We've got forestry crews asking for a machine that climbs a standing tree on its own, saws off the branches on the way up and comes back down from a height set beforehand. Today a man does it from a ladder with a pole saw, and that's slow and people fall. The stems are plantation trees, 120 to 220 mm thick, losing about 10 mm of diameter per metre. We want 7 m of clean stem, branches up to 50 mm, stubs no longer than 15 mm and no wounds in the bark. Up and down in six minutes, not counting the time it waits at thick branches.

It gets carried between trees by two people, so 55 kg at most, and no taller than 1 m so it stands in the van. It works far from any road, in rain and sawdust, and should run for an hour before anyone has to feed it. If the power dies up there it must stay on the stem and not come down on somebody. When it meets a thick branch it should wait for the cut, not stall or shove the saw off line.

Plan on 300 a year. I'd like to build it for under $4,000, with no more than $60,000 of tooling for the whole machine. We're a small farm-machinery works with a jobbing foundry down the road. We have no heavy press and won't be buying one, and our fitters have to be able to put the thing together with ordinary bench tools.

The designer's answer:

**What the tree asks for**

- Hold: 47 kg with 1.7 kg of fuel weighs 478 N. At a friction of 0.4 on bark the tyres must press with 478 / 0.4 = 1.2 kN in all.
- Taper: 7 m at 10 mm/m is 70 mm of diameter to follow without a hand on the machine.
- Cut: a 50 mm branch may stand anywhere round the stem.
- Waiting: the push on a branch needs a limit, and the saw must keep its speed meanwhile.

**Climbing and reaching all round**

| Question | Taken | Weighed | Why it loses |
|---|---|---|---|
| Way up | screw round the stem, with one upright saw bar | straight up, with a ring of knives | 1,960 mm² of green wood at about 5 MPa needs 10 kN; the tyres hold 0.4 x 2.9 = 1.2 kN |
| | | straight up, with an orbiting saw | needs a second drive and a geared ring that opens |
| Power | 76 cc two-stroke | battery | 2 kWh is about 12 kg of cells plus a motor, against 8 kg of engine; it uses up most of the mass margin and needs a charger |
| Holding still | worm stage | spur gears and a brake | the brake alone would hold the machine up; behind the worm it is a second hold |
| Housings | sand castings | die castings | ten aluminium castings at perhaps $20,000 a die are $200,000, against $60,000 allowed |

Eight rubber tyres stand with their axles 13° off the stem. One turn round a 220 mm stem rises π x 220 x tan 13° = 160 mm. With a 50 mm branch the bar must cover 210 mm; the chain stands 244 mm above the plate that feels the bark. At 20° a turn would rise 252 mm and leave gaps. The bar's tip sets the height of the machine: 900 mm.

**A cage that shuts on a tapering stem**

Two hoops of 20 x 2 tube, 485 mm apart, form the front. They carry four driven wheels, two on each side. Two hinged wings carry four idlers and close behind the stem. They cross at two levels, so thin stems are gripped too.

Each wing has two long tension springs inside its tubes, hooked to the far side of the frame. A choice of hook holes suits the stem, and I estimate that a setting follows 80 mm of taper. At 230 N the 2.2 mm wire bears 8 x 230 x 12.2 / (π x 2.2³) = 670 MPa, before the curvature factor. The tyres should press with 1.3 to 2.9 kN in all.

**One engine, two speeds of work**

The engine gives 4.2 N m at 4,500 rpm, about 2 kW. A centrifugal clutch, meant to engage at 3,150 rpm against an idle of 2,400, drives the saw directly and the travel through gears.

| Axis | Needs | Has |
|---|---|---|
| Saw chain, 9.8 m/s | 150 N x 20.8 mm = 3.1 N m | 4.2 N m rated, of which 3.5 is used with travel at its limit, before the drag of a branch's push |
| Upright shafts, 28 rpm | about 15 N m to climb (estimate) | 32 N m, where the slip clutch lets go |
| Cross chain to the left shaft | 32 N m / 12.9 mm = 2.5 kN, if the left side takes it all | duplex 05B, which breaks at about 7.8 kN |

Travel is geared 40:18, 32:18, 40:1 and 29:22, or 208:1. The wheels turn at 21.6 rpm and climb 2.8 m/min. A second gear, through an idler, brings the machine down at 3.4 m/min.

**Waiting at a branch without letting go**

A slip clutch on the lay shaft is set for 0.95 N m. That lets the tyres push with 32 x 29/22 / 0.091 = 460 N, where the bark gives them that much grip, while the chain is meant to keep its speed. It lies ahead of the worm, so its slipping can't lower the machine. The worm's lead angle is 4.8°, and a friction of 0.1 gives 5.7°. The price is that the worm wastes about half of the travel power.

**Turning round at the set height**

A fine worm on the upright shaft turns a dial 1:100; one turn is 9.8 m of climb, so 7 m takes 258°. At zero a peg lifts a pawl, and a spring throws the dog from the climb gear to the descent gear. The lever has a neutral for starting.

**Keeping the chain off the bark**

The bar floats 27 mm on two rods, and a spring holds the feeler plate to the bark. The bar's middle runs 13 mm from the plate's edge and the kerf is 7.6 mm wide, which leaves 13 − 3.8 = 9.2 mm to the bark at the bar's middle. The chain cuts 29 mm ahead of that, where a round stem has fallen away, so the stub is longer: √(69.2² + 29²) − 60 = 15 mm on a 120 mm stem, and 13 mm on a 220 mm one. The bar is screwed on from the front, so nothing stands out of the kerf toward the stubs. Its flat face is 13 − 2 = 11 mm from the bark, though, so a 15 mm stub pushes it outward by 4 mm as it passes.

**Pieces at 300 a year**

| Pieces | Material | Process and what it asks |
|---|---|---|
| Hoops, stays | S235 | bent or sawn, welded; hoop ends pressed flat as hinges |
| Wing hoops, uprights | S355 tube | bent or sawn, welded |
| Deck, guard, gussets | S235 sheet | laser, bent |
| Gear housing and cover, crankcase, head, fan housing | A356 | sand-cast; 1.2° draft, 1.5 mm on machined faces |
| Cylinder, wheel housings | cast iron | sand-cast round cores |
| Rim dishes | DC01 | spun, as there is no heavy press |
| Spur gears, wheel axles, cranks | 16MnCr5 | turned, hobbed where toothed, case-hardened, ground |
| Guide bar, feeler plate | wear steel 450 HB | laser |
| Tyres | natural rubber | moulded |
| Fuel tank | HDPE | rotomoulded |

All four wheel drives use the same pieces: one pattern and 1,200 castings a year.

Bought: bearings, seals, worm wheel, both chains, long springs, disc springs, carburettor, magneto, plug and oil pump.

**Leads and hoses**

There is no battery. The magneto feeds the plug, and a stop button earths it. Crankcase pulses work the fuel pump and the chain-oil pump. The oil hose slides through a grommet as the saw floats.

**Putting it together and looking after it**

Weld the cage. Build the wheel drives, engine and gearbox on the bench, and set the slip clutch there. Plug in the left upper wheel drive, set the power unit into its socket, plug in the remaining wheel drives, join the cross chain, then add deck, saw and wings. In the wheel drives the axle goes in before its second bearing, which is pressed on both rings at once. An idler hub goes onto its stub with only the bearing next to the arm in it, driven home by a tube on the inner ring; with both in, that one would be pushed through its balls. The outer bearing follows, pressed on both rings at once with stub and hub backed. Service is by a grease nipple at each drive, a filler plug on the gearbox and a screw that comes out to oil the cross chain.

**Check against the brief**

| Target | Verdict |
|---|---|
| Stems 120 to 220 mm, 70 mm of taper | missed in the wet, else to be tested; at the weakest spring setting the grip is 1.3 kN for 1.2 needed, too little for slippery bark. The closing springs must be stronger, sized for the full 55 kg by pull tests on wet bark, with wider wing tubes to hold them and a lever to draw them out; they will load bark and wing hoops more. The wings shut no further than on 100 mm, so 7 m needs a stem of 170 mm at the foot; one of 120 there would be 50 at the top. Where the 120 mm is measured must be asked of the buyer: if at the foot, the wings must shut further, the saw must float further and the driven wheels must reach a stem of 50 mm too |
| 7 m, preset | to be tested: one dial turn is 9.8 m, of which I estimate that 8 can be set, but the dial counts the shaft's turns, so tyres that slip on the bark make the machine turn back too low. An idler, which only rolls, must drive the dial instead |
| 50 mm branches | met for reach: 210 mm of 244; cutting to be tested |
| Stubs of 15 mm at most | missed on the thinnest stems: 15 mm at 120 mm, and more for a thick branch, whose stub pushes the bar outward during the cut; 13 mm at 220 mm. The bar must run nearer the bark and lean its cutting edge inward; how far has to be worked out, as it leaves the chain less room |
| No bark wounds | to be tested; about 360 N a tyre, and more with the stronger springs; the feeler's square steel edge rubs along with 40 N or more, and must be rounded or run on a roller |
| Six minutes | met if the tyres don't slip: 2.5 up and 2.1 down |
| 55 kg, 1 m | met: 47 kg, 49 with fuel; 900 mm |
| An hour's running | to be tested: about 1.35 l of fuel at full power, from an estimated 2.2 l; the chain-oil tank holds 4.6 x 4.1 x 12 cm = 0.23 l, which allows only 3.8 ml a minute; if the bar wants more, that tank must grow |
| Stays up without power | missed: the worm's margin is about 1°, too little over people's heads. A spring brake on the worm shaft, in a dry case outside the gearbox, must close whenever the engine idles or dies; at working speed it is open and neutral leaves the worm free, so the lever may stand there only at the foot of the stem. The brake's torque and what holds it open have to be worked out |
| Waits at a branch | missed, as tyres or engine give out first: the driven tyres carry about half the grip and half the weight, so 460 N needs a friction of √(460² + 239²) / 1,450 = 0.36 at the firmest spring setting and 518 / 650 = 0.8 at the weakest, where they will slip on the bark before the clutch does. The slip clutch must be set lower, to a torque worked out with the new springs and still enough to climb. It must spare the engine too: at an estimated friction of 0.2 the push drags on the chain with up to 0.2 x 460 N x 20.8 mm = 1.9 N m, and only 0.7 is left. How far the push bends bar and carrier off line isn't shown and has to be worked out |
| Rain and sawdust | sealed bearings and closed gearbox; to be tested |
| Bench tools | to be tested: pressing up the crank takes roughly 10 kN, so a bench press is needed |
| $4,000 and $60,000 | not costed; sand castings, bent tube and common wheel drives serve both, but pieces, patterns and moulds have to be priced before release |

Weak spots, none of which may stay:

- A pinched chain stalls saw and wheels, and the centrifugal clutch then slips and heats until the engine is stopped. A radio stop with a battery of its own must do that from the ground, and by itself if signal or battery fails; how to fetch the stuck machine down has to be worked out.
- There is no chain brake, and the descent doesn't end by itself at the foot: someone must press the stop button. The worm's brake will stop the chain through the slip clutch, but in neutral the chain runs on, so nobody may reach for it until it stands. A switch that works only in the descent gear must stop the engine as the machine comes down to the ground.
- Off the stem it stands only on slopes up to 7°, and that with both wings wide open. It needs fold-out feet, their spread worked out for the crews' slopes; all additions must fit in the 6 kg left.
- I estimate about 200 MPa in the S355 wing hoops at full push, and more with the stronger springs; a loaded trial with those and the wider tubes must confirm that the hoops bear it.

The model that follows has none of these changes yet. Please let no crew use the machine until they are built and tried.

design.py (build123d, millimetres) builds the pieces and their assembly, and ends with product, the parts list, where each made piece names the folder of its shop programs. Its other words: bodies: what moves as one, the first standing still; joins: how the copies of a body hold; joints: a tree, each at 0 in the pose drawn; stops: copies that meet at the end of a range; loops: pins that close a linkage; couples: gears, screws, belts and cables; followers: pushed along until they touch; springs: their two ends; cables: drawn only; order: each copy with the way it comes from, and how far; show: about six seconds of the product at work; along: threaded on before the wire is fixed; yearly: how many are made in a year; spec: the ratings, loads, sizes and flows of such a product; drives: what moves each axis; tools: tool points with their payload. Part 1 of 6:

FILE: design.py
"""Self-climbing pruning saw: a tube cage that screws itself up a stem on eight slanted wheels."""
import functools
import math
import re
from collections import namedtuple

from build123d import *


UP, DOWN = (0, 0, 1), (0, 0, -1)
EAST, WEST, NORTH, SOUTH = (1, 0, 0), (-1, 0, 0), (0, 1, 0), (0, -1, 0)
PITCH = {3: 0.5, 4: 0.7, 5: 0.8, 6: 1, 8: 1.25, 10: 1.5, 12: 1.5, 14: 1.25}  # metric threads; M12 and M14 are fine
# kind: through, blind, sunk (blind, countersunk), flat (spot face), ream, dowel (blind, reamed), bore, seat (bored and chamfered), tap (blind), tap through
Holes = namedtuple("Holes", "kind d depth way spots")
Gear = namedtuple("Gear", "module teeth helix", defaults=(0,))
Fold = namedtuple("Fold", "start end angle radius")  # what lies to the right of start-end is folded up


def sin(a):
    return math.sin(math.radians(a))


def cos(a):
    return math.cos(math.radians(a))


def tan(a):
    return math.tan(math.radians(a))


def polar(r, angle, about=(0, 0)):
    return about[0] + r * cos(angle), about[1] + r * sin(angle)


def circle_of(r, count, start=0):
    return [polar(r, start + 360 * k / count) for k in range(count)]


def heading(a, b):
    return math.degrees(math.atan2(b[1] - a[1], b[0] - a[0]))


def apex(a, from_a, b, from_b):
    """The point at two given distances from a and b, to the right of the line a-b."""
    base = math.dist(a, b)
    return polar(from_a, heading(a, b) - math.degrees(math.acos((from_a**2 + base**2 - from_b**2) / (2 * from_a * base))), a)


def level(z, *points):
    return [(p[0], p[1], z) for p in points]


def sleeve(bore, d, z0, z1, edge=0):
    return [(bore, z0, -edge * bool(bore)), (d, z0, -edge), (d, z1, -edge), (bore, z1, -edge * bool(bore))]


def allowance(fold, t):
    return math.radians(abs(fold.angle)) * (fold.radius + BEND_K * t)


def pitch_r(gear):
    return gear.module * gear.teeth / 2 / cos(gear.helix)


def tip_d(gear):
    return 2 * (pitch_r(gear) + gear.module)


def meshed(angle, gear, other, toward):
    """The angle at which the other gear, lying toward that direction, meshes with a gear turned by angle."""
    return toward + 180 + 180 / other.teeth - (angle - toward) * gear.teeth / other.teeth


# Turned pieces are closed outlines of (diameter, z); a third number is a fillet, or a chamfer if negative.
# Cast outlines are belts round (x, y, radius), counter-clockwise.
DRAFT, STOCK = 1.2, 1.5  # of sand castings: degrees, and mm on machined faces
BEND_K = 0.38
TIGHT, SNUG, CUP, HOT = 0.03, 0.012, 0.015, 0.03  # under size: seats for pins, for ball bearings (M7), for needle cups (N6), and in the crankcase, where they stay tight to over 100 C
HEX_AF, HEX_PLAY, HEX_DEEP, LEAD_IN = 10, 0.1, 15, 1.3  # hexagon shafts and their sockets

# Centre frame. The stem stands behind it, at about y = 45 to 145.
Z_LOW, Z_TOP = 145, 630  # levels of the two hoops
TUBE, WALL = 20, 2
HOOP_R, HOOP_Y, HOOP_HALF = 250, 38, 76  # radius, centre, half of the angle
FLAT, FLAT_END, HINGE_REACH = 36, 14, 52  # pressed ends: length, hole from the end, hole from the arc
FLAT_LIFT = TUBE / 2 - WALL
HOOP_STRAIGHT = HINGE_REACH + FLAT_END - FLAT - 1.2 * TUBE


def on_hoop(angle, r=HOOP_R):
    """A point of the hoop, by its angle from the front toward the right."""
    return polar(r, angle - 90, (0, HOOP_Y))


HINGE = polar(HINGE_REACH, HOOP_HALF, on_hoop(HOOP_HALF))
HOOP_START = polar(HOOP_STRAIGHT, 180 - HOOP_HALF, on_hoop(-HOOP_HALF))
HOOP_PATH = ([("FEED", HOOP_STRAIGHT), ("BEND", 2 * HOOP_HALF, HOOP_R), ("FEED", HOOP_STRAIGHT)], (*HOOP_START, 0), (*polar(1, -HOOP_HALF), 0), (*polar(1, 90 - HOOP_HALF), 0))
UPRIGHT_D, UPRIGHT_WALL, UPRIGHT_ANGLE, COPE_D = 18, 3, 75, 20.5
UPRIGHT_AT = on_hoop(UPRIGHT_ANGLE)
UPRIGHT_SHORT = 6  # its horns end this far from a hoop's middle
DECK_SCREW_ANGLES, STAY_ANGLE = (-68, -37, 0, 38, 68), 30
DECK_SCREWS, STAY_TOP = [on_hoop(a) for a in DECK_SCREW_ANGLES], on_hoop(STAY_ANGLE)
HINGE_HOLES = Holes("through", 8.2, 2 * WALL, DOWN, level(TUBE / 2, HINGE, (-HINGE[0], HINGE[1])))


def hook_holes(*angles):
    """The closing springs are hooked in whichever suits the stem."""
    return [Holes("through", 6, 4, (*polar(-1, a - 90), 0), level(0, on_hoop(a, HOOP_R + TUBE / 2))) for a in angles]


UPPER_HOOP_HOLES = [HINGE_HOLES, Holes("through", 5.5, TUBE, DOWN, level(TUBE / 2, *DECK_SCREWS)),
                    Holes("through", 6.6, TUBE, DOWN, level(TUBE / 2, STAY_TOP)), *hook_holes(-62, -52, 33, 43, 54, 63)]
LOWER_HOOP_HOLES = [HINGE_HOLES, *hook_holes(-60, -50, -39, -27, -13, 9, 27, 38, 51, 62)]
UPRIGHT_COPES = Holes("through", COPE_D, UPRIGHT_D, EAST, [(-UPRIGHT_D / 2, 0, z) for z in (0, Z_TOP - Z_LOW)])
HOLDER_D, HOLDER_WALL, HOLDER_LENGTH, HOLDER_Z = 28, 1.5, 95, 367

SHAFT_Y, RIGHT_X, LEFT_X = -78, 152, -143  # the two upright shafts
COLUMN, COLUMN_WALL, COLUMN_CORNER, COLUMN_FOOT, SOCKET_TOP, COLUMN_TOP = 40, 3, 4.5, 127, 207, 249
COLUMN_BORE, SPIGOT_D, SPIGOT_LONG, SPIGOT_SCREW = 36, 35.95, 22, 12  # both columns are bored in one jig after welding
WINDOW_Z, OILER_Z = (160, 181), 193  # way of the cross chain, and the screw that is taken out to oil it
COLUMN_SCREW_SPOTS = [(RIGHT_X, COLUMN_FOOT + SPIGOT_SCREW), (LEFT_X, COLUMN_FOOT + SPIGOT_SCREW), (RIGHT_X, SOCKET_TOP - SPIGOT_SCREW), (LEFT_X, COLUMN_TOP - SPIGOT_SCREW)]
CROSS_D = 28
CROSS_Y = SHAFT_Y + (COLUMN + CROSS_D) / 2
MIDDLE_X = (RIGHT_X + LEFT_X) / 2
CROSS_MEETS = math.degrees(math.acos((HOOP_Y - CROSS_Y) / HOOP_R))
CROSS_HALF = on_hoop(CROSS_MEETS)[0] - 4
CROSS_CUT = (2 * CROSS_HALF, CROSS_MEETS - 90, 90 - CROSS_MEETS)  # length and mitres
GUARD_SCREWS_X = (-70, 70)
CROSS_HOLES = [Holes("through", 5.5, CROSS_D, NORTH, [(CROSS_HALF + MIDDLE_X + x, -CROSS_D / 2, 0) for x in GUARD_SCREWS_X]),
               *[Holes("through", COPE_D + 0.5, 50, (*polar(1, a), 0), level(0, polar(-25, a, (CROSS_HALF + s * (CROSS_HALF + 3.7), 0))))
                 for s, a in ((1, CROSS_MEETS), (-1, 180 - CROSS_MEETS))]]
TANK_STAY_D, TANK_STAY_Z, TANK_STAY_ANGLE, TANK_STAY_MEETS = 18, Z_LOW - 0.5, 47, 3.4  # each runs from a column to the hoop, and meets it at this angle from the front
TANK_STAY_FOOT = on_hoop(TANK_STAY_MEETS, HOOP_R - TUBE / 2 - 0.45)
TANK_STAY_CUTS = [((abs(x) - COLUMN / 2 - TANK_STAY_FOOT[0]) / cos(TANK_STAY_ANGLE), -TANK_STAY_ANGLE, 90 - TANK_STAY_ANGLE + TANK_STAY_MEETS) for x in (RIGHT_X, LEFT_X)]  # length and mitres
TRAY_T, TRAY_Z, TRAY_FRONT, TRAY_WALL = 1.5, 179.5, -180, 52
BRACE_D, BRACE_X, BRACE_ANGLE = 12, -131, 48
BRACE_FOOT = (BRACE_X, HOOP_Y - math.sqrt(HOOP_R**2 - BRACE_X**2), Z_LOW + TUBE / 2)
BRACE_CUT = ((SHAFT_Y - COLUMN / 2 - BRACE_FOOT[1]) / cos(BRACE_ANGLE), BRACE_ANGLE - 90, BRACE_ANGLE)
TANK_SIZE, TANK_R, TANK_WALL = (228, 91, 146), 34, 3
STRAP_D, STRAP_Z, STRAP_FRONT, STRAP_R = 5, 226, -204, 36
TANK_BACK = STRAP_FRONT + STRAP_D / 2 + TANK_SIZE[1]
STRAP_START, STRAP_RIGHT = (LEFT_X + (COLUMN + STRAP_D) / 2, SHAFT_Y, STRAP_Z), TANK_SIZE[0] / 2 + STRAP_D
STRAP_MOVES = [("FEED", STRAP_START[1] - STRAP_FRONT - STRAP_R), ("BEND", 90, STRAP_R), ("FEED", STRAP_RIGHT - STRAP_START[0] - 2 * STRAP_R), ("BEND", 90, STRAP_R),
               ("FEED", TANK_SIZE[1] + TRAY_T + STRAP_D - 2 * STRAP_R), ("BEND", 90, STRAP_R), ("FEED", 60)]
BRACKET_T, BRACKET_LEAN = 2.5, 5
BRACKET_OUTLINE = [(-21, -75.1, 2), (21, -75.1, 2), (21, -44, 8), (28, -28, 8), (28, 0, 2), (-28, 0, 2), (-28, -28, 8), (-21, -44, 8)]
BRACKET_FOLDS = [Fold((-30, -20), (30, -20), BRACKET_LEAN, BRACKET_T)]
BRACKET_TOP = 230
PLATE_SIZE, PLATE_T, PLATE_DOWN = (36, 16), 0.8, 18  # the maker's plate, left blank
PLATE_RIVETS, PLATE_RIVET_D = [(x, 0) for x in (-13, 13)], 3
GUARD_T, GUARD_TOP, GUARD_HALF, GUARD_Y = 2, 181, 126, (TANK_BACK + 4.5, CROSS_Y + CROSS_D / 2)  # inner faces
GUARD_BEND = allowance(Fold(0, 0, 90, GUARD_T), GUARD_T)
GUARD_FOLDS = [Fold((s * 130, y + s * (GUARD_BEND / 2 - GUARD_T)), (-s * 130, y + s * (GUARD_BEND / 2 - GUARD_T)), -90, GUARD_T) for y, s in zip(GUARD_Y, (-1, 1))]
STOP_T, STOP_R, STOP_NOTCH_R, STOP_PIN_R, STOP_PIN_D = 4, 21, 11.5, 16, 8
HINGE_SHOULDER, HINGE_WASHER = 12, (10.5, 20, 3)  # washer, wing and stop plate have 1 of end play on the shoulder

# Wings: X runs from the hinge along the tube, Y toward the stem.
WING_R, WING_STRAIGHT, WING_ARC, WING_TIP = 228, 52, 120, 13
WING_OPEN, WING_SHUT, LEFT_WING_NOW = 14, 130, 54  # degrees from pointing straight outward; a stem of 250 is gripped at about 91, one of 100 at 130
WING_DROOP = 3  # the right wing slopes down, and passes under the left one
WING_UPRIGHT, WING_ANCHOR = 83, 50  # along the tube
WING_ROUND = FLAT - FLAT_END + 1.2 * TUBE
WING_MOVES = [("FEED", WING_STRAIGHT - WING_ROUND), ("BEND", WING_ARC, WING_R), ("FEED", WING_TIP)]
WING_DROP = STOP_T + 2 * WALL  # the left hinges are turned over, so that the wings cross at two levels
TILT = 13  # of all eight wheels; a turn round a stem of 250 rises 181 with no creep at all, and the chain stands 244 above the feeler
STUB_R, STUB_SLANT, STUB_END = 30, 56, 22  # bend radius; wheel's middle from the knee, and from the tube's end
Stub = namedtuple("Stub", "along drop lean")  # place on the wing, wheel's middle under the tube, way that its axis leans
RIGHT_STUB, LEFT_STUB = Stub(196, 95, 207), Stub(215, 128, 4)
GUSSET_T = 2
GUSSET_OUTLINE = [(-58, 0), (-58, -6), (-36, -13), (-20, -21), (-11, -33), (11, -33), (20, -21), (36, -13), (58, -6), (58, 0)]
OUTER_GUSSET_R, INNER_GUSSET_R = WING_R + TUBE / 2, WING_R - TUBE / 2 - GUSSET_T
J10, J15, J17, J20 = 10.01, 15.01, 17.01, 20.01  # journals k6 for ball bearings
STUB_AXLE = [(0, -15), (J15, -15, -0.6), (J15, -13.2), (14.3, -13.2), (14.3, -12.1), (J15, -12.1), (J15, 12), (19, 12), (19, 15), (27, 15, -0.5),
             (27, STUB_END, -2), (15.8, STUB_END), (15.8, STUB_END + 14, -1), (0, STUB_END + 14)]
SPRING_D, SPRING_WIRE, SPRING_TAB, SPRING_ARC = 14.4, 2.2, 5, (2, WING_ARC)  # closing springs inside the wing tubes
HOOK_D, HOOK_MOVES = 3.5, [("FEED", 31), ("BEND", 150, 11), ("FEED", 8)]  # it fits a hole of the hoops, and round an upright
GRIP_HOOK_MOVES = [("FEED", 43), ("BEND", 180, 11), ("FEED", 20)]  # behind the left wing's handles; the handle on the cord draws either hook of the right wing
FERRULE_D, FERRULE_LONG, FERRULE_THREAD, FERRULE_IN = 11.3, 38, 12, WING_TIP  # the thread has the wire's pitch, and over five coils lie in it
FERRULE = [(0, 0), (FERRULE_D, 0, -1.4), (FERRULE_D, FERRULE_THREAD), (8.5, FERRULE_THREAD), (8.5, 16.2), (FERRULE_D, 16.2), (FERRULE_D, FERRULE_LONG, -0.5), (0, FERRULE_LONG)]
FERRULE_HOLE = Holes("blind", HOOK_D, 21, DOWN, [(0, 0, FERRULE_LONG)])  # swaged onto the hook
WING_BENT = polar(WING_R, WING_ARC - 90, (WING_STRAIGHT, WING_R))  # end of the arc
SPRING_END = level(0, polar(FERRULE_THREAD, WING_ARC, WING_BENT), WING_BENT)
HANDLE_BAR, HANDLE_WIDE, HANDLE_STEM, HANDLE_BORE, HANDLE_SOCKET = 15, 56, 34, 4, (FERRULE_D + 0.05, 24)

# Stay between the upper hoop, the gearbox and the right upright
STAY_D, STAY_R, STAY_Z, STAY_FLAT, STAY_END, STAY_TAP = 16, 24, 479, 24, 12, 16
ARM_Z, ARM_R, ARM_KNEE, CLIP_Z = (487, 495.6), 50, (180, -122, 507), 573

# Deck and chain oil tank
DECK_T, DECK_Z, DECK_R, LIP = 1.5, Z_TOP + TUBE / 2, 257, 9
DECK_BACK = [(240, -4), (98, -4), (-8, -82), (-92, 5), (-236, 5)]
LIP_SCREWS = [(-123, -3), (65, -41)]
OIL_AT, OIL_YAW, OIL_BOX, OIL_WALL, OIL_LENGTH = (116, -118), 36, (50, 45), 2, 120
OIL_NECK_D, OIL_THREAD, OIL_PITCH, OIL_SPIGOT_D, OIL_SPIGOT_X = 30, 24, 1.5, 10, -30
OIL_HOLES = [Holes("through", OIL_NECK_D, OIL_WALL, DOWN, [(0, 0, 0)]), Holes("through", OIL_SPIGOT_D, OIL_WALL, UP, [(OIL_SPIGOT_X, 0, -OIL_BOX[1])])]
OIL_NECK = [(OIL_THREAD, -6), (OIL_NECK_D - 0.1, -6, -0.5), (OIL_NECK_D - 0.1, DECK_T), (38, DECK_T), (38, 7, -0.5), (OIL_THREAD, 7)]
OIL_CAP = [(0, -3), (OIL_THREAD, -3, -1), (OIL_THREAD, 4), (21.5, 4), (21.5, 7), (46, 7, -0.5), (46, 14, 2.5), (20, 16), (0, 16)]
OIL_VENT = Holes("through", 2, 19, DOWN, [(0, 0, 16)])
OIL_SPIGOT = [(5, -5), (14, -5, -0.5), (14, 0), (OIL_SPIGOT_D - 0.1, 0), (OIL_SPIGOT_D - 0.1, 3, -0.4), (5, 3)]
OIL_ELBOW_WAY, ELBOW_OUT, ELBOW_Z = 122, 16, 7  # the elbow leads the hose to the rear, out of the exhaust's way
OIL_LABEL, OIL_LABEL_AT = (26, 20), (18, -28)  # on the tank's front, left blank

# Fuel tank: a canister that lies with its handle and cap toward the front
TANK_AT = (0, TANK_BACK - TANK_SIZE[1] / 2, TRAY_Z + TRAY_T + TANK_SIZE[2] / 2)
TANK_EDGE = (0, TANK_R - TANK_SIZE[1] / 2, TANK_SIZE[2] / 2 - TANK_R)  # middle of the upper front edge's round
TANK_LEAN = 35  # of neck and handle, above the horizontal
GRIP_X, GRIP_LENGTH, GRIP_D, GRIP_GAP = 11, 100, 24, 24
BLIND_X, BLIND_D, BLIND_OUT = 92, 20, 38.5  # the canister's second mouth, left shut
BLIND_RING = (15, 1.5, 33)  # a bead round it: radius, half width, and how far out
NECK_X, NECK_D, NECK_OUT, NECK_BORE, NECK_PITCH, CAP_THREAD = -87, 32, 40, 24, 3, 11
CAP_FLOOR, CAP_GASKET, NECK_TOP = 16, (20, 32.5, 1.5), 14.8  # the gasket is squeezed between them
TANK_NECK = [(19, -4), (NECK_BORE - 0.2, -4, -0.5), (NECK_BORE - 0.2, -1), (NECK_D, -1), (NECK_D, NECK_TOP, -2), (19, NECK_TOP, -0.5)]  # spin-welded into the tank's mouth
TANK_CAP = [(NECK_D, 0, -0.8), (47, 0, -1), (47, 19, 2), (26, 19), (26, 21, -1), (12, 21), (12, CAP_FLOOR), (NECK_D + 1, CAP_FLOOR), (NECK_D + 1, CAP_THREAD), (NECK_D, CAP_THREAD)]
CAP_FLUTES, CAP_FLUTE_R, CAP_FLUTE_AT = 10, 5.5, 26.5

# Wheels: Z is the axle
TYRE_D, TYRE_WIDE, TYRE_SHOULDER = 182, 44, 5
TYRE_HOLES = [(58, 9, 0), (73, 12, 0.5)]  # radius, diameter, share of a pitch
TYRE_HOLE_COUNT, TREAD_COUNT, TREAD_WIDE, TREAD_DEEP = 18, 24, 7, 3.5
DISH_T, HUB_FLANGE = 1.5, 5
DISH_MANDREL = [(19.2, DISH_T), (32, DISH_T, 3), (39, 17.5, 4.5), (47, 17.5)]  # (radius, z) of its inner face
RIVETS = circle_of(24.5, 3)
DISH_HOLES = Holes("through", 5.1, DISH_T, DOWN, level(DISH_T, *RIVETS))
HUB_HOLES = Holes("through", 5.1, 2 * HUB_FLANGE, DOWN, level(HUB_FLANGE, *RIVETS))
HUB_OUTSIDE = [(38, -12, -0.8), (38, -HUB_FLANGE), (60, -HUB_FLANGE, -0.5), (60, HUB_FLANGE, -0.5), (38, HUB_FLANGE), (38, 12, -0.8)]
HUB_SEAT = 32 - SNUG
IDLER_HUB = [(28, -3), (HUB_SEAT, -3), (HUB_SEAT, -12, -0.5), *HUB_OUTSIDE, (HUB_SEAT, 12, -0.5), (HUB_SEAT, 3), (28, 3)]  # two 6002
DRIVE_HUB = [(15.03, -12, -0.5), *HUB_OUTSIDE, (15.03, 12, -0.5)]
HUB_KEYWAY = (5, 9.8)  # DIN 6885 for a shaft of 15

# Wheel drives: a spur pinion on the upright shaft, and a helical gear that takes up the tilt
PINION, WHEEL_GEAR = Gear(2, 22), Gear(2, 29, TILT)
MESH_X, MESH_Z, SHOULDER = pitch_r(PINION) + pitch_r(WHEEL_GEAR), 41, 46
# From axle to pinion: right low, right high, left low, left high. Each high wheel stands over its low one, and the four centre the stem behind the bar.
LOW_WHEEL_IN = 5  # the right low wheel is swung toward the stem, so that it clears its idler and the tyres still press on the thinnest stem
DRIVE_WAYS = (-52 + LOW_WHEEL_IN, -72, 225, 205)
YAW, CRANK_HEIGHT = 7, 433  # of the power unit; the bar lies along the stem's tangent
WHEEL_GEAR_Z, PINION_Z, AXLE_BEARINGS, AXLE_CLIP = (MESH_Z - 6, MESH_Z + 6), (-6, 6), (49, 69), 78.1
WHEEL_AXLE = [*STUB_AXLE[:8], (19, WHEEL_GEAR_Z[0]), (tip_d(WHEEL_GEAR), WHEEL_GEAR_Z[0]), (tip_d(WHEEL_GEAR), WHEEL_GEAR_Z[1]), (19, WHEEL_GEAR_Z[1]), (19, AXLE_BEARINGS[0]),
              (J15, AXLE_BEARINGS[0]), (J15, AXLE_CLIP), (14.3, AXLE_CLIP), (14.3, AXLE_CLIP + 1.1), (J15, AXLE_CLIP + 1.1), (J15, 81, -0.6), (0, 81)]
AXLE_KEY = (5, 20, 4.5, 0)  # width, length, radius of the slot's floor, z
NECK_END = SHOULDER + SPIGOT_LONG
PINION_END = NECK_END + 3
PINION_SHAFT = [(0, PINION_Z[0]), (tip_d(PINION), PINION_Z[0]), (tip_d(PINION), PINION_Z[1]), (15.95, PINION_Z[1]), (15.95, NECK_END + 0.1), (15.2, NECK_END + 0.1),
                (15.2, NECK_END + 1.2), (15.95, NECK_END + 1.2), (15.95, PINION_END, -0.5), (0, PINION_END)]
PINION_PILOT = Holes("sunk", HEX_AF + 0.2, HEX_DEEP + 3, DOWN, [(0, 0, PINION_END)])
GREASE_Z, NIPPLE_SEAT = 30, 19  # grease goes from the nipple round the neck's groove to the journal, and on to the teeth
NECK = [(16, PINION_Z[1] + 0.3, -0.5), (24.04, PINION_Z[1] + 0.3, -1.5), (24.04, GREASE_Z - 2.5), (22, GREASE_Z - 2.5), (22, GREASE_Z + 2.5), (24.04, GREASE_Z + 2.5), (24.04, SHOULDER),
        (SPIGOT_D, SHOULDER), (SPIGOT_D, NECK_END, -1), (16, NECK_END, -0.5)]
NECK_TURNS, NECK_PIN, NECK_PIN_SEAT, NECK_PIN_R = (0, YAW + 90, 180, 90), (3, 10), 3.2, 15  # the housing's pin has a seat with play in the neck for each of the four drives
NECK_HOLES = [*[Holes("tap through", 6, 10.5, (*polar(-1, a), 0), level(SHOULDER + SPIGOT_SCREW, polar(SPIGOT_D / 2, a))) for a in range(0, 360, 90)],
              Holes("through", 3, 4, WEST, [(11, 0, GREASE_Z)]),
              Holes("blind", NECK_PIN_SEAT, 5.5, UP, level(SHOULDER, *[polar(-NECK_PIN_R, (-1) ** k * (DRIVE_WAYS[k] - NECK_TURNS[k])) for k in range(4)]))]
BELL_Z, BELL_TOP, BOSS_TOP = 28.5, 58, 82
BELL = [(0, 0, 38.5), (MESH_X, -3, 30), (MESH_X, 2, 30)]
BELL_SCREWS = [polar(39, 120), polar(39, 240), (MESH_X + 30.5, 0)]
BELL_ROOMS = [([(0, 0, 33.5)], AXLE_BEARINGS[0]), ([(MESH_X, -3, 25.5), (MESH_X, 1, 25.5)], 53.5)]  # for gear and pinion: outline, z of the floor
PINION_WAY = (0, -sin(TILT), -cos(TILT))
NECK_MOUTH = (MESH_X, SHOULDER * sin(TILT), MESH_Z + SHOULDER * cos(TILT))
NIPPLE_AT, NECK_PIN_AT = (MESH_X + NIPPLE_SEAT, GREASE_Z * sin(TILT), MESH_Z + GREASE_Z * cos(TILT)), (MESH_X - NECK_PIN_R, *NECK_MOUTH[1:])
WHEEL_HOUSING_HOLES = [Holes("through", 28, 33, UP, [(0, 0, AXLE_BEARINGS[0])]), Holes("seat", 32 - SNUG, 9, UP, [(0, 0, AXLE_BEARINGS[0])]), Holes("flat", 43, 12, DOWN, [(0, 0, BOSS_TOP + 12)]),
                       Holes("seat", 32 - SNUG, BOSS_TOP - AXLE_BEARINGS[1], DOWN, [(0, 0, BOSS_TOP)]), Holes("tap", 4, 9, UP, level(BELL_Z, *BELL_SCREWS)),
                       Holes("seat", 24, SHOULDER - PINION_Z[1], PINION_WAY, [NECK_MOUTH]), Holes("dowel", NECK_PIN[0], 5.5, PINION_WAY, [NECK_PIN_AT]),
                       Holes("flat", 10, 3, WEST, [(NIPPLE_AT[0] + 3, *NIPPLE_AT[1:])]), Holes("tap through", 6, 7.5, WEST, [NIPPLE_AT])]
BELL_COVER_T = 1.5  # put on with jointing compound
V_RING = [(18, -6), (23, -6), (26, -4), (23, -2.6), (27, -0.6), (27, 0.5), (25.5, 0.5), (18, -2.2)]  # V-20A: it is stretched onto the axle, and its lip presses on the bell's cover
LOWER_MESH, LEFT_MESH, RIGHT_MESH = COLUMN_FOOT - SHOULDER, COLUMN_TOP + SHOULDER, 518

# Cross chain 05B-2
CHAIN_PITCH, CHAIN_ROLLER, CHAIN_Z, SPROCKET_TEETH, SPROCKET_WIDE = 8, 5, 165, 10, 2.7
CHAIN_ROWS = (0, 5.64)
SPROCKET_R = CHAIN_PITCH / 2 / sin(180 / SPROCKET_TEETH)
SPROCKET = [(HEX_AF, -SPROCKET_WIDE / 2), *[(d, z + s * SPROCKET_WIDE / 2) for z in CHAIN_ROWS for d, s in ((18, -1), (29, -1), (29, 1), (18, 1))][1:], (18, 17, -0.5), (HEX_AF, 17)]
SPROCKET_SCREW_Z = 12.5
SPROCKET_SCREW = Holes("tap through", 4, 4.5, SOUTH, [(0, 9, SPROCKET_SCREW_Z)])
HEX_FOOT = LOWER_MESH + PINION_END - HEX_DEEP
LEFT_HEX_LENGTH, RIGHT_HEX_LENGTH, HEX_CHAMFER = 101, 210, (12, 1.5)
# The chain is 2 longer than its straight way. Two jockey rollers, clamped in slots of the guard, push its slack run in and take up 1.2 to 6.5.
CHAIN_LINKS, CHAIN_PLATE, JOCKEY_D, JOCKEY_FROM, JOCKEY_PUSH, JOCKEY_SLOT = 84, 7.1, 16, 42, 9.2, (7, 17)
JOCKEY_Y = SHAFT_Y - SPROCKET_R - (CHAIN_PLATE + JOCKEY_D) / 2  # where they just touch
JOCKEYS = [(x, JOCKEY_Y + JOCKEY_PUSH) for x in (LEFT_X + JOCKEY_FROM, RIGHT_X - JOCKEY_FROM)]
JOCKEY = sleeve(12, JOCKEY_D, -20, -0.5, 0.4)
JOCKEY_PIN = [(0, -22), (15, -22, -0.4), (15, -20), (11.92, -20), (11.92, 0, -0.3), (0, 0)]
JOCKEY_TAP = Holes("tap", 6, 11, DOWN, [(0, 0, 0)])

# Power unit. Its pieces share one frame: Z is the crankshaft and points to the front, Y is up.
MAIN_X, MAIN_Z = 146, 78  # the right upright shaft, in that frame
UNIT_ORIGIN = (*polar(-MAIN_Z, YAW - 90, polar(-MAIN_X, YAW, (RIGHT_X, SHAFT_Y))), CRANK_HEIGHT)


def in_plan(x, z):
    """Where a point of the power unit lies on the floor."""
    return polar(z, YAW - 90, polar(x, YAW, UNIT_ORIGIN))


# Travel gearing, packed with grease; seen from the front the engine turns clockwise
CLUTCH_PINION, LAY_WHEEL, LAY_PINION = Gear(2, 18), Gear(2, 40), Gear(2, 18)
CLIMB_GEAR, DESCENT_GEAR, IDLER = Gear(2, 32), Gear(2, 26), Gear(2, 17)
WORM_D, WORM_HALF, WORM_WHEEL = 18, 9.5, Gear(1.5, 40, -4.8)  # left hand; the wheel is throated
COUNTER_D, COUNTER_HALF, COUNTER_WHEEL = 16, 4, Gear(0.4, 100, 1.4)
WORM_AT = (MAIN_X - WORM_D / 2 - pitch_r(WORM_WHEEL), -10)
DIAL_AT = (MAIN_X + COUNTER_D / 2 + pitch_r(COUNTER_WHEEL), -40)
RAIL_AT = (WORM_AT[0], -54)
LAY_AT = apex((0, 0), pitch_r(CLUTCH_PINION) + pitch_r(LAY_WHEEL), WORM_AT, pitch_r(LAY_PINION) + pitch_r(CLIMB_GEAR))
IDLER_AT = apex(LAY_AT, pitch_r(LAY_PINION) + pitch_r(IDLER), WORM_AT, pitch_r(IDLER) + pitch_r(DESCENT_GEAR))
BOSS_Z = 17.5  # thrust faces in the cover
LAY_PINION_Z, LAY_WHEEL_Z = (17.7, 45), (61.2, 67.8)
NEEDLE_SEAT = 14 - CUP
# A slip clutch between lay wheel and lay gear lets the wheels wait while the chain cuts. Its nut is set for 0.95 N m: 32 N m at the worm wheel, 460 N at the tyres
LAY_SLEEVE, LAY_FLATS, LAY_SHOULDER, LAY_PITCH = 20, 18, 46.4, 1
SLIP_SPRING, SLIP_SPRINGS = (20.4, 40, 1, 2.05), 4  # bore, outside, thickness, and height as fitted; free, each is 2.3 high
SLIP_FACE, SLIP_NECK, SLIP_T, SLIP_WEB, SLIP_NUT = 32, 24, 2, 3, (32, 6)
SLIP_Z = LAY_SHOULDER + SLIP_SPRINGS * SLIP_SPRING[3]
SLIP_WEB_Z = (SLIP_Z + SLIP_T, SLIP_Z + SLIP_T + SLIP_WEB)
SLIP_NUT_Z = SLIP_WEB_Z[1] + SLIP_T
LAY_GEAR = [(NEEDLE_SEAT, LAY_PINION_Z[0], -0.5), (tip_d(LAY_PINION), LAY_PINION_Z[0]), (tip_d(LAY_PINION), LAY_PINION_Z[1]), (26, LAY_PINION_Z[1]), (26, LAY_SHOULDER),
            (LAY_SLEEVE, LAY_SHOULDER), (LAY_SLEEVE, LAY_WHEEL_Z[1], -0.6), (NEEDLE_SEAT, LAY_WHEEL_Z[1], -0.5)]
LAY_WHEEL_BLANK = [(SLIP_NECK, SLIP_WEB_Z[0], -0.3), (43, SLIP_WEB_Z[0], -0.5), (43, LAY_WHEEL_Z[0]), (tip_d(LAY_WHEEL), LAY_WHEEL_Z[0]), (tip_d(LAY_WHEEL), LAY_WHEEL_Z[1]),
                   (SLIP_FACE + 3, LAY_WHEEL_Z[1], -0.5), (SLIP_FACE + 3, SLIP_WEB_Z[1]), (SLIP_NECK, SLIP_WEB_Z[1], -0.3)]
SLIP_DISC = [(LAY_FLATS, 0), (SLIP_FACE, 0), (SLIP_FACE, SLIP_T), (SLIP_NECK - 0.06, SLIP_T), (SLIP_NECK - 0.06, SLIP_T + 1.3), (LAY_FLATS, SLIP_T + 1.3)]
IDLER_Z = (17.7, 25)
IDLER_GEAR = [(NEEDLE_SEAT, IDLER_Z[0], -0.5), (tip_d(IDLER), IDLER_Z[0]), (tip_d(IDLER), IDLER_Z[1]), (20, IDLER_Z[1]), (20, 33.3, -0.5), (NEEDLE_SEAT, 33.3, -0.5)]
CLIMB_Z, DESCENT_Z = (40.1, 46), (17.8, 23.9)
DOG_Z, DOG_THROW, DOG_PINS, DOG_PIN, DOG_SLOT = 35.5, 7, circle_of(10.5, 2, 90), (5, 14), 130
DOG = [(12.03, -4, -0.4), (35, -4, -0.4), (35, -2.1), (28, -2.1), (28, 2.1), (35, 2.1), (35, 4, -0.4), (12.03, 4, -0.4)]
DOG_HOLES = Holes("ream", DOG_PIN[0] - TIGHT, 8, DOWN, level(4, *DOG_PINS))
SMALL_KEYWAY = (4, 7.8)  # DIN 6885 for a shaft of 12
WORM_SHAFT = [(0, 9.5), (J10, 9.5, -0.6), (J10, BOSS_Z), (11.96, BOSS_Z), (11.96, 46.1), (14, 46.1), (14, MAIN_Z - WORM_HALF), (WORM_D + 3, MAIN_Z - WORM_HALF),
              (WORM_D + 3, MAIN_Z + WORM_HALF), (14, MAIN_Z + WORM_HALF), (14, 134), (J10, 134), (J10, 143, -0.6), (0, 143)]
DOG_KEY = (4, 16, 3.5, 32)
WORM_WHEEL_HALF, WORM_WHEEL_D, WORM_WHEEL_HUB = 8, 63.6, (26, -14, 10)
PAD_Y, SOCKET_Y = -94, RIGHT_MESH - SHOULDER - CRANK_HEIGHT  # lower and upper face of the gear housing
MAIN_FOOT, MAIN_HEX = -100, (13, SOCKET_Y - SPIGOT_LONG - 3 + HEX_DEEP - 0.5)
MAIN_SHAFT = [(0, MAIN_FOOT), (17.95, MAIN_FOOT, -0.6), (17.95, -82), (23, -82), (23, -78, -0.5), (14.5, -78), (14.5, DIAL_AT[1] - COUNTER_HALF),
              (COUNTER_D + 2 * COUNTER_WHEEL.module, DIAL_AT[1] - COUNTER_HALF), (COUNTER_D + 2 * COUNTER_WHEEL.module, DIAL_AT[1] + COUNTER_HALF), (14.5, DIAL_AT[1] + COUNTER_HALF), (14.5, -28), (18, -28),
              (18, -24), (14.98, -24), (14.98, -0.2, -0.5), (11.95, -0.2), (11.95, MAIN_HEX[1], -0.6), (0, MAIN_HEX[1])]
MAIN_KEY = (5, 20, 4.5, -12)
MAIN_PILOT = Holes("sunk", HEX_AF + 0.2, HEX_DEEP + 3, UP, [(0, 0, MAIN_FOOT)])
COUNTER_Z = (MAIN_Z - 3, MAIN_Z + 3)
COUNTER_FACE = (32, 38)  # the ring on which the counter wheel drives the dial shaft's disc
FRICTION_SPRING = dict(wire=2.6, outer=14, active_coils=5, free_length=27, fitted_length=22)  # it presses with 310 N; the dial slips at 0.8 N m, and needs 0.3 to lift the pawl
DIAL_CLIP, DIAL_DISC_Z = 49, 87
TRIP_PEG, TRIP_R, TRIP_LIFT, DIAL_SET = (6, 12), 12, 3, 120  # the peg is this many degrees from the pawl
TRIP_HOLE = Holes("ream", TRIP_PEG[0] - TIGHT, DIAL_DISC_Z - COUNTER_Z[1], UP, [(0, -TRIP_R, COUNTER_Z[1])])
DIAL_FACE, DIAL_HEX = 150.8, (8, 151.5, 170.4)
DIAL_SHAFT = [(0, 39), (5.96, 39, -0.5), (5.96, 48), (7.96, 48, -0.2), (7.96, DIAL_CLIP), (7.6, DIAL_CLIP), (7.6, DIAL_CLIP + 0.9), (7.96, DIAL_CLIP + 0.9), (7.96, COUNTER_Z[1]),
              (COUNTER_FACE[1], COUNTER_Z[1], -0.4), (COUNTER_FACE[1], DIAL_DISC_Z, -0.4), (14, DIAL_DISC_Z), (14, 133.6), (9.96, 133.6), (9.96, 142), (7.6, 142), (7.6, 144), (9.96, 144),
              (9.96, DIAL_HEX[2], -0.5), (0, DIAL_HEX[2])]
DIAL_BORE, DIAL_MOUTH, SEAL_LEAD_IN = 10, (*DIAL_AT, 134), (0.6, 60)  # a chamfer leads the shaft's O-ring into the bore: its width and whole angle
DIAL_TAP = Holes("tap", 4, 12, DOWN, [(0, 0, DIAL_HEX[2])])
DIAL_D, DIAL_NOTCHES, DIAL_NOTCH, DIAL_NOTCH_R = 66, 32, 3, 32.8
DIAL = [(DIAL_HEX[0], 0, -0.4), (DIAL_D, 0, -0.5), (DIAL_D, 9, -0.8), (58, 9), (56, 14, 5), (22, 19, 20), (DIAL_HEX[0], 19)]
LEVER_T, LEVER_Z, PIVOT_X, PIVOT_Y, LEVER_TIP_X = 5, 108, 211, -74, 114
# The rail's spring pushes the dog toward descent. A pawl holds the rail by one of two teeth, in climb or in neutral, and the hand lever can force it over either.
# At zero the dial's peg lifts the pawl off the first tooth, and the lower second one passes under it
PAWL_AT, PAWL_T, PAWL_FACE, PAWL_SEAT, PAWL_TAIL, PAWL_NOSE = (130, -69), 4, 92.6, 10, 9, (22, 31)
NOTCH_D, NOTCH_FLAT, NOTCH_FLANK, NOTCH_RAMP, TOOTH_DS = 8.4, 0.8, 25, 1.8, (11, 10)
NOTCH_ZS = [PAWL_FACE - 0.6 + k * DOG_THROW / 2 for k in (0, 1)]
RATCHET = [p for z, d in zip(NOTCH_ZS, TOOTH_DS)
           for p in ((TOOTH_DS[0], z - NOTCH_FLAT - NOTCH_RAMP), (NOTCH_D, z - NOTCH_FLAT), (NOTCH_D, z), (d, z + (d - NOTCH_D) / 2 * tan(NOTCH_FLANK)))]
PAWL_WAY = heading(PAWL_AT, RAIL_AT) - math.degrees(math.asin(NOTCH_D / 2 / math.dist(PAWL_AT, RAIL_AT)))  # of its nose's edge, which points at the pivot
PAWL_Z, PAWL_LEDGE = PAWL_FACE - PAWL_T, PAWL_FACE + 0.4
PAWL_BEVELS = [(NOTCH_ZS[0] - PAWL_Z, NOTCH_FLANK), (NOTCH_ZS[0] - PAWL_Z - 0.6, -45)]  # where each leaves the nose's edge, and its slope
PAWL_TOP = DIAL_AT[1] - TRIP_R - TRIP_PEG[0] / 2 + TRIP_LIFT  # of its tail
PAWL_PLUG = (DIAL_AT[0], PAD_Y, PAWL_FACE - PAWL_T / 2)
PAWL_SPRING = dict(wire=1.2, outer=10, active_coils=8, free_length=29.5, fitted_length=21)
PAWL_HOLE = Holes("ream", PAWL_SEAT, PAWL_T, DOWN, [(0, 0, PAWL_T)])
PAWL_SPINDLE = [(0, 39), (7.96, 39, -0.5), (7.96, 48), (13, 48, -0.4), (13, PAWL_Z, -0.2), (PAWL_SEAT + 0.04, PAWL_Z), (PAWL_SEAT + 0.04, PAWL_FACE, -0.3), (7.96, PAWL_FACE),
                (7.96, PAWL_LEDGE + 8, -0.5), (0, PAWL_LEDGE + 8)]
RAIL = [(0, 12), (5.96, 12, -0.5), (5.96, BOSS_Z + DOG_THROW), (7.96, BOSS_Z + DOG_THROW, -0.2), (7.96, 32.6), (7.6, 32.6), (7.6, 33.5), (8.03, 33.5), (8.03, 37.5), (TOOTH_DS[0], 37.5), *RATCHET,
        (TOOTH_DS[1], LEVER_Z - 7.1), (19, LEVER_Z - 7.1, -0.4), (19, LEVER_Z - 4.1), (5.5, LEVER_Z - 4.1), (5.5, LEVER_Z + 4.1), (19, LEVER_Z + 4.1), (19, LEVER_Z + 7, -0.4),
        (9.4, LEVER_Z + 7), (9.4, 133.5), (7.96, 133.5), (7.96, 155, -0.5), (0, 155)]
RAIL_SPRING = dict(wire=1.4, outer=13, active_coils=7, free_length=35.5, fitted_length=19)

FORK_T = 4
FORK_HOLE = Holes("ream", 8, FORK_T, DOWN, [(0, 0, FORK_T)])
LEVER_FOLDS = [Fold((28, -10), (28, 10), 14, LEVER_T)]
LEVER_HOLE = Holes("ream", 5.03, LEVER_T, DOWN, [(0, 0, LEVER_T)])
LEVER_SLOT = (20, LEVER_T + 0.4, 202)  # wide, high, x of its inner end
GLAND_X, GLAND_T, GLAND_WIDE = 215.5, 2, 12  # a rubber wiper closes the slot round the lever

# Gear housing and its cover
SPLIT_Z, GASKET_T, CASE_Z, BOX_Z, CASE_WALL = 48, 0.5, 74, 150, 5
CASE = [(0, 0, 43), (99, -61, 22), (*WORM_AT, 42), (*LAY_AT, 50)]
BOX = [(*WORM_AT, 21), (106, -68, 18), (176, -40, 46)]
CASE_SCREWS = [(-33, -35), (-32, 36), (40, 43), (88, 39), (46, -65), (100, -89), (180, -89), (223, -22), (182, 9)]
CASE_DOWELS = [(-46, 2), (198, -83)]
ENGINE_SCREWS = [polar(27, a) for a in (130, 205, 280)]
COLUMN_SCREWS = [(MAIN_X, PAD_Y, MAIN_Z + s) for s in (-22, 22)]
STAY_PAD, STAY_PAD_Y, FILLER, FILLER_Y, INDEX_SPOTS, VENT_AT = (124, 118), 18, (186, 100), 9, [(212, -36), (210, -54)], (131, 6, 137)
LAY_BOSS_TOP, RAIL_BOSS_TOP, LUG_R = 82, BOX_Z + 3, 7
PAWL_RIB_T = 13  # the rib feeds the pawl's boss from the roof as the casting freezes
CEILING_Z, WORM_FLOAT = 69, 0.3  # milled clear of the lay wheel; end float of the worm's front bearing
SOCKET_SCREWS = [((MAIN_X, SOCKET_Y - SPIGOT_SCREW, MAIN_Z + 22), UP), ((MAIN_X + 22, SOCKET_Y - SPIGOT_SCREW, MAIN_Z), EAST)]
HOUSING_Z = SPLIT_Z + GASKET_T
GEAR_HOUSING_HOLES = [
    Holes("tap", 6, 13, UP, level(HOUSING_Z, *CASE_SCREWS)), Holes("dowel", 5, 8.5, UP, level(HOUSING_Z, *CASE_DOWELS)),
    Holes("flat", 42, 3, UP, [(0, 0, CEILING_Z - 3)]), Holes("flat", 13, 1.5, UP, level(67, *ENGINE_SCREWS)),
    Holes("through", 6.6, 6, UP, level(68.5, *ENGINE_SCREWS)), Holes("seat", 34, 7, DOWN, [(0, 0, CASE_Z)]),
    Holes("flat", 22, 3, UP, level(65, LAY_AT)), Holes("dowel", 10 - TIGHT, 8.5, UP, level(68, LAY_AT)),
    Holes("flat", 30.5, 56, UP, level(MAIN_Z, WORM_AT)), Holes("bore", 30, 9 + WORM_FLOAT, UP, level(134, WORM_AT)), Holes("flat", 20, 1.5, UP, level(143, WORM_AT)),
    Holes("flat", 20, 3, UP, level(131, RAIL_AT, DIAL_AT)), Holes("ream", 8, RAIL_BOSS_TOP - 134, DOWN, level(RAIL_BOSS_TOP, RAIL_AT)), Holes("ream", DIAL_BORE, DIAL_FACE - DIAL_MOUTH[2], DOWN, level(DIAL_FACE, DIAL_AT)),
    Holes("tap", 4, 8, DOWN, level(DIAL_FACE, *INDEX_SPOTS)),
    Holes("flat", 20, 3, UP, level(PAWL_LEDGE - 3, PAWL_AT)), Holes("dowel", 8, 9, UP, level(PAWL_LEDGE, PAWL_AT)), Holes("tap through", 12, 14, NORTH, [PAWL_PLUG]),
    Holes("seat", 36, SPIGOT_LONG + 4.5, SOUTH, [(MAIN_X, SOCKET_Y, MAIN_Z)]), Holes("ream", 18, 12, SOUTH, [(MAIN_X, SOCKET_Y - SPIGOT_LONG - 4.5, MAIN_Z)]),
    Holes("flat", 14, 3, DOWN, [(MAIN_X, SOCKET_Y - SPIGOT_SCREW, MAIN_Z + 25)]), Holes("through", 6.6, 5, DOWN, [SOCKET_SCREWS[0][0]]),
    Holes("flat", 14, 4, WEST, [(MAIN_X + 26, SOCKET_Y - SPIGOT_SCREW, MAIN_Z)]), Holes("through", 6.6, 5, WEST, [SOCKET_SCREWS[1][0]]),
    *[Holes("flat", d, 5, SOUTH, [(x, y + 5, z)]) for d, (x, z), y in ((24, STAY_PAD, STAY_PAD_Y), (20, FILLER, FILLER_Y), (9, VENT_AT[::2], VENT_AT[1]))],
    Holes("tap through", 8, 16, SOUTH, [(STAY_PAD[0], STAY_PAD_Y, STAY_PAD[1])]), Holes("tap through", 12, 14, SOUTH, [(FILLER[0], FILLER_Y, FILLER[1])]), Holes("tap through", 4, 6, SOUTH, [VENT_AT]),
    Holes("seat", 30, 15, NORTH, [(MAIN_X, PAD_Y, MAIN_Z)]), Holes("tap through", 6, 15, NORTH, COLUMN_SCREWS),
    Holes("flat", 12, 4, NORTH, [(PIVOT_X, PIVOT_Y - 4, LEVER_Z)]), Holes("dowel", 5 - TIGHT, 30.5, NORTH, [(PIVOT_X, PIVOT_Y, LEVER_Z)])]
STAY_FOOT = in_plan(*STAY_PAD)
STAY_REACH, STAY_WAY = math.dist(STAY_TOP, STAY_FOOT), heading(STAY_TOP, STAY_FOOT)
STAY_POST = sleeve(8.5, 18, 0, STAY_Z - 0.2 * STAY_D - CRANK_HEIGHT - STAY_PAD_Y, 0.5)
ARM_ENDS = ((*polar(UPRIGHT_D / 2 + 1.5, heading(UPRIGHT_AT, ARM_KNEE), UPRIGHT_AT), ARM_Z[0]), (*polar(STAY_R, STAY_WAY, STAY_TOP), ARM_Z[1]))
COLUMN_DROP = SOCKET_TOP - CRANK_HEIGHT - PAD_Y  # the drive column's Z is up, from its flange
DRIVE_COLUMN_TURNED = [(0, COLUMN_DROP - SPIGOT_LONG), (SPIGOT_D, COLUMN_DROP - SPIGOT_LONG, -1), (SPIGOT_D, COLUMN_DROP), (72, COLUMN_DROP), (72, 0), (29.96, 0), (29.96, 12, -0.8), (0, 12)]
FLANGE_HALF, FLANGE_UNDER, FLANGE_STEP = (18, 29), -8, 16
DRIVE_COLUMN_HOLES = [Holes("through", 14, 86, DOWN, [(0, 0, 12)]), Holes("through", 14, 84, UP, [(0, 0, COLUMN_DROP - SPIGOT_LONG)]), Holes("seat", 24, 19, DOWN, [(0, 0, 12)]),
                      Holes("through", 6.6, 11, DOWN, [(0, s, 0) for s in (-22, 22)])]
SPIGOT_HOLES = [Holes("tap through", 6, 11.5, (*polar(-1, a - YAW), 0), level(COLUMN_DROP - SPIGOT_SCREW, polar(SPIGOT_D / 2, a - YAW))) for a in (-90, 0)]

# Saw: 3/8 inch chain on a floating carrier
BAR_Z, FLOAT, BAR_WAY, STAND_OFF = -23, 27, 88, 13  # the feeler touches a stem of 250 at rest, and one of 100 near the end of the float
SAW_PITCH, SAW_TEETH, SAW_LINKS = 9.32, 7, 108  # "3/8 inch" is a trade size: such saw chain (Stihl 35 RS, Oregon 73) measures 0.367 inch; 9.525 is the pitch of roller chain 06B
SAW_R = SAW_TEETH * SAW_PITCH / math.pi
NOSE = SAW_PITCH * (SAW_LINKS / 2 - SAW_TEETH)
BAR_T, BAR_HALF, BAR_TAIL, BAR_EYE, GROOVE_WIDE, GROOVE_DEEP = 4, 17, 32, 295, 1.6, 6
# Nothing stands out of the kerf toward the stem: the bar is tapped, and screwed on from the front through slots in the carrier.
BAR_SCREWS, TENSIONER_AT, GUIDES, FLOAT_SPRING_AT = (85, 132), 113, (60, 184), 158  # along the bar
ECCENTRIC, TENSIONER_PIN, TAKE_UP = 6, 8, 10  # the tensioner's pin is turned by a screwdriver; the bar can go this much further out
DRIVER_SLOT = ((0, ECCENTRIC - 5), (0, ECCENTRIC + 5), 1.5)
TENSIONER_TURN = math.degrees(math.asin(TAKE_UP / ECCENTRIC - 1))
OIL_WAY, OIL_GROOVE = (100, 10), (3.4, 1.5)  # along and across the bar: chain oil runs through the carrier into the groove
BAR_OIL_HOLE = Holes("blind", 3.1, 2.4, DOWN, [(OIL_WAY[0] - TAKE_UP, OIL_WAY[1], BAR_T)])  # it ends in the chain's groove, and leaves the bar shut toward the stem
OIL_INLET = polar(OIL_WAY[1], BAR_WAY + 90, polar(OIL_WAY[0], BAR_WAY))
CHEEK_T, CHEEK_HALF, CHEEK_RIVETS = 0.8, 11, (NOSE - 28, NOSE - 40)
RIVET_D, RIVET_HEAD, RIVET_GRIP = 3, (5.5, 0.4), BAR_T + 2 * CHEEK_T  # flat heads, which pass through the kerf
NOSE_RIVET = [(0, RIVET_HEAD[1]), RIVET_HEAD, (RIVET_HEAD[0], 0), (RIVET_D, 0), (RIVET_D, -RIVET_GRIP), (RIVET_HEAD[0], -RIVET_GRIP),
              (RIVET_HEAD[0], -RIVET_GRIP - RIVET_HEAD[1]), (0, -RIVET_GRIP - RIVET_HEAD[1])]
NOSE_RACES, NOSE_GREASE = (10, 16), (NOSE - 6.5, 0)  # a ring of rollers runs between bush and roller, and is greased through the cheeks
NOSE_ROLLER = [(NOSE_RACES[1], -1.9), (2 * BAR_HALF, -1.9), (2 * BAR_HALF, -0.8), (22, -0.8), (22, 0.8), (2 * BAR_HALF, 0.8), (2 * BAR_HALF, 1.9), (NOSE_RACES[1], 1.9)]
NOSE_BUSH = sleeve(3.1, NOSE_RACES[0], -BAR_T / 2, BAR_T / 2, 0.2)
CARRIER_Z, CARRIER_STEP, CARRIER_TOP, CARRIER_HALF = (2, 14), 5, 220, 14  # from the bar's middle plane
GUIDE_SPOTS = [polar(s, BAR_WAY) for s in GUIDES]
FEELER_SCREWS = [(polar(CARRIER_TOP, BAR_WAY)[0] + s, CARRIER_TOP, 9.5) for s in (-7, 7)]
CARRIER_HOLES = [Holes("through", 26, 9, DOWN, [(0, 0, 14)]), Holes("seat", 30 - SNUG, 7, DOWN, [(0, 0, 14)]), Holes("ream", 10, 12, DOWN, level(14, *GUIDE_SPOTS)),
                 Holes("flat", 14, 3, DOWN, level(14, polar(FLOAT_SPRING_AT, BAR_WAY))),
                 Holes("through", 6.6, 12, DOWN, level(14, polar(TENSIONER_AT, BAR_WAY))), Holes("flat", 22, 4, UP, level(2, polar(TENSIONER_AT, BAR_WAY))),
                 Holes("through", 4, 12, DOWN, level(14, OIL_INLET)), Holes("tap", 4, 12, SOUTH, FEELER_SCREWS)]
TOWER_Z = (BAR_Z + CARRIER_Z[1] + FLOAT, 60)
GUIDE_SLEEVE = 80  # the upper guide is long, so that the feeler's push can't cock it
GUIDE_ENDS = (TOWER_Z[1], TOWER_Z[0] + GUIDE_SLEEVE)
FLOAT_SPRING = dict(wire=1.5, outer=13.5, active_coils=14, free_length=76, fitted_length=57)
TENSIONER = [(0, -1.8), (21.8, -1.8), (21.8, 6, -0.4), (4.7, 6), (4.7, 8), (6, 8), (6, 22, -0.6), (0, 22)]
SAW_SPROCKET = [(HEX_AF, -3, -0.4), (34, -3), (34, 4), (20, 4), (20, 7), (J17, 7), (J17, 14.05), (16.2, 14.05), (16.2, 15.15), (J17, 15.15), (J17, 17), (16, 18), (16, 31.5, -0.4), (HEX_AF, 31.5, -0.4)]
GULLET_R, GULLET_AT = 5.5, 16.5
FEELER_T, FEELER_CORNER = 2.5, 14
FEELER_OUTLINE = [(*in_plan(-76, BAR_Z - STAND_OFF + FEELER_CORNER), FEELER_CORNER), (0, -54, 34), (*in_plan(94, BAR_Z - STAND_OFF + FEELER_CORNER), FEELER_CORNER)]
FEELER_WAY = heading(*FEELER_OUTLINE[1:])
FEELER_FOLDS = [Fold(*[polar(along, FEELER_WAY + 10, polar(8, FEELER_WAY + 100, FEELER_OUTLINE[2])) for along in (-160, 40)], 8, 2 * FEELER_T)]  # its right flank is turned up a little
# The saw's arm is a channel whose two ribs run on over the clutch's bell: along the bar and half across it, at both ends
ARM_RIB, ARM_RIB_T, ARM_RIB_Z, ARM_WEB_Z = ((0, 22.5), (GUIDES[1], 14)), 7, 21, 41
ARM_BRACES, ARM_BRACE_Z = [(68, 18), (103, -17), (140, 15)], 28  # lower ribs zigzag between them, against twist
GEAR_BULGE = [(*LAY_AT, 28), (*IDLER_AT, 27), (RAIL_AT[0], -57, 17), (*WORM_AT, 41)]
GEAR_COVER_HOLES = [
    Holes("through", 6.6, 7, DOWN, level(SPLIT_Z, *CASE_SCREWS)), Holes("ream", 5.03, 7, DOWN, level(SPLIT_Z, *CASE_DOWELS)), Holes("flat", 11.5, 2, UP, level(41, *CASE_SCREWS)),
    Holes("flat", 25, 2.8, DOWN, [(MAIN_X, WORM_AT[1], SPLIT_Z)]), Holes("through", 28, 14, DOWN, [(0, 0, 36)]), Holes("flat", 36, 2, DOWN, [(0, 0, 38)]), Holes("seat", 32 - SNUG, 7, DOWN, [(0, 0, 36)]),
    Holes("flat", 22, 3, DOWN, level(BOSS_Z + 3, LAY_AT, IDLER_AT)), Holes("dowel", 10, 7.5, DOWN, level(BOSS_Z, LAY_AT)), Holes("tap through", 8, 14, DOWN, level(BOSS_Z, IDLER_AT)),
    Holes("flat", 36, 3, DOWN, level(BOSS_Z + 3, WORM_AT)), Holes("seat", 26, 8, DOWN, level(BOSS_Z, WORM_AT)), Holes("flat", 20, 1, DOWN, level(BOSS_Z - 8, WORM_AT)),
    Holes("flat", 16, 3, DOWN, level(BOSS_Z + 3, RAIL_AT)), Holes("dowel", 6, 13, DOWN, level(BOSS_Z, RAIL_AT)), Holes("dowel", 6, 10, DOWN, level(SPLIT_Z, DIAL_AT)),
    Holes("dowel", 8, 10, DOWN, level(SPLIT_Z, PAWL_AT)), Holes("through", 6, 8, DOWN, level(SPLIT_Z, OIL_INLET)), Holes("ream", 16, TOWER_Z[1] - TOWER_Z[0], DOWN, level(TOWER_Z[1], *GUIDE_SPOTS)),
    Holes("flat", 14, FLOAT_SPRING["fitted_length"] - FLOAT - 3, UP, level(TOWER_Z[0], polar(FLOAT_SPRING_AT, BAR_WAY)))]

# Centrifugal clutch with lined shoes. It runs dry: an O-ring on its lid and a sealed needle bearing shut its drum against the gears' grease
DRUM_BORE, DRUM_MOUTH, DRUM_D, DRUM_Z, DRUM_HEX, LUG_WIDE, LUG_Z = 63, 68, 71, (36.5, 57), 22, 12, (40.1, 42.1)
LID_D, LID_CLEAR, DRUM_SEAL = DRUM_MOUTH - 0.3, 0.3, (65.6, 37.3, 39.3)  # the lid, its room in front, and its groove for an O-ring 65 x 1.5
CLUTCH_PINION_Z, CLUTCH_HUB_Z, DRUM_WASHER = (60, 67.9), 53.1, (12.05, 20, 0.5)  # the pinion floats 0.2 between two thrust washers
CLUTCH_PINION_BLANK = [(16 - CUP, CLUTCH_HUB_Z, -0.4), (20.5, CLUTCH_HUB_Z, -0.3), (20.5, DRUM_Z[1]), (25, DRUM_Z[1], -0.5), (25, CLUTCH_PINION_Z[0]),
                       (tip_d(CLUTCH_PINION), CLUTCH_PINION_Z[0]), (tip_d(CLUTCH_PINION), CLUTCH_PINION_Z[1]), (16 - CUP, CLUTCH_PINION_Z[1], -0.4)]
DRUM = [(DRUM_HEX, DRUM_Z[1]), (DRUM_BORE, DRUM_Z[1]), (DRUM_BORE, LUG_Z[0] + LID_CLEAR), (DRUM_MOUTH, LUG_Z[0] + LID_CLEAR), (DRUM_MOUTH, DRUM_Z[0], -0.6), (DRUM_D, DRUM_Z[0], -0.3),
        (DRUM_D, CLUTCH_PINION_Z[0], -1), (DRUM_HEX, CLUTCH_PINION_Z[0])]
ROTOR_Z, ROTOR_SEAT, CRANK_SHOULDER, ROTOR_HUB, ROTOR_ARM, ROTOR_REACH, ROTOR_DISC = (42.8, 56.5), 52.5, 68.5, 13, 7, 21, (48, 55.3)
SHOE_Z, LINING_T, LINING_HALF = (ROTOR_Z[0] + 0.1, ROTOR_Z[1] - 0.1), 1.5, 42
IDLE_RPM, ENGAGE_RPM, SHOE_TRAVEL = 2400, 3150, 0.6  # at idle the garter spring holds the shoes' rims on the edge of the rotor's disc
SHOE_RECESS_R, SHOE_RECESS_Z = ROTOR_DISC[0] / 2 + SHOE_TRAVEL, ROTOR_DISC[1] - 0.1
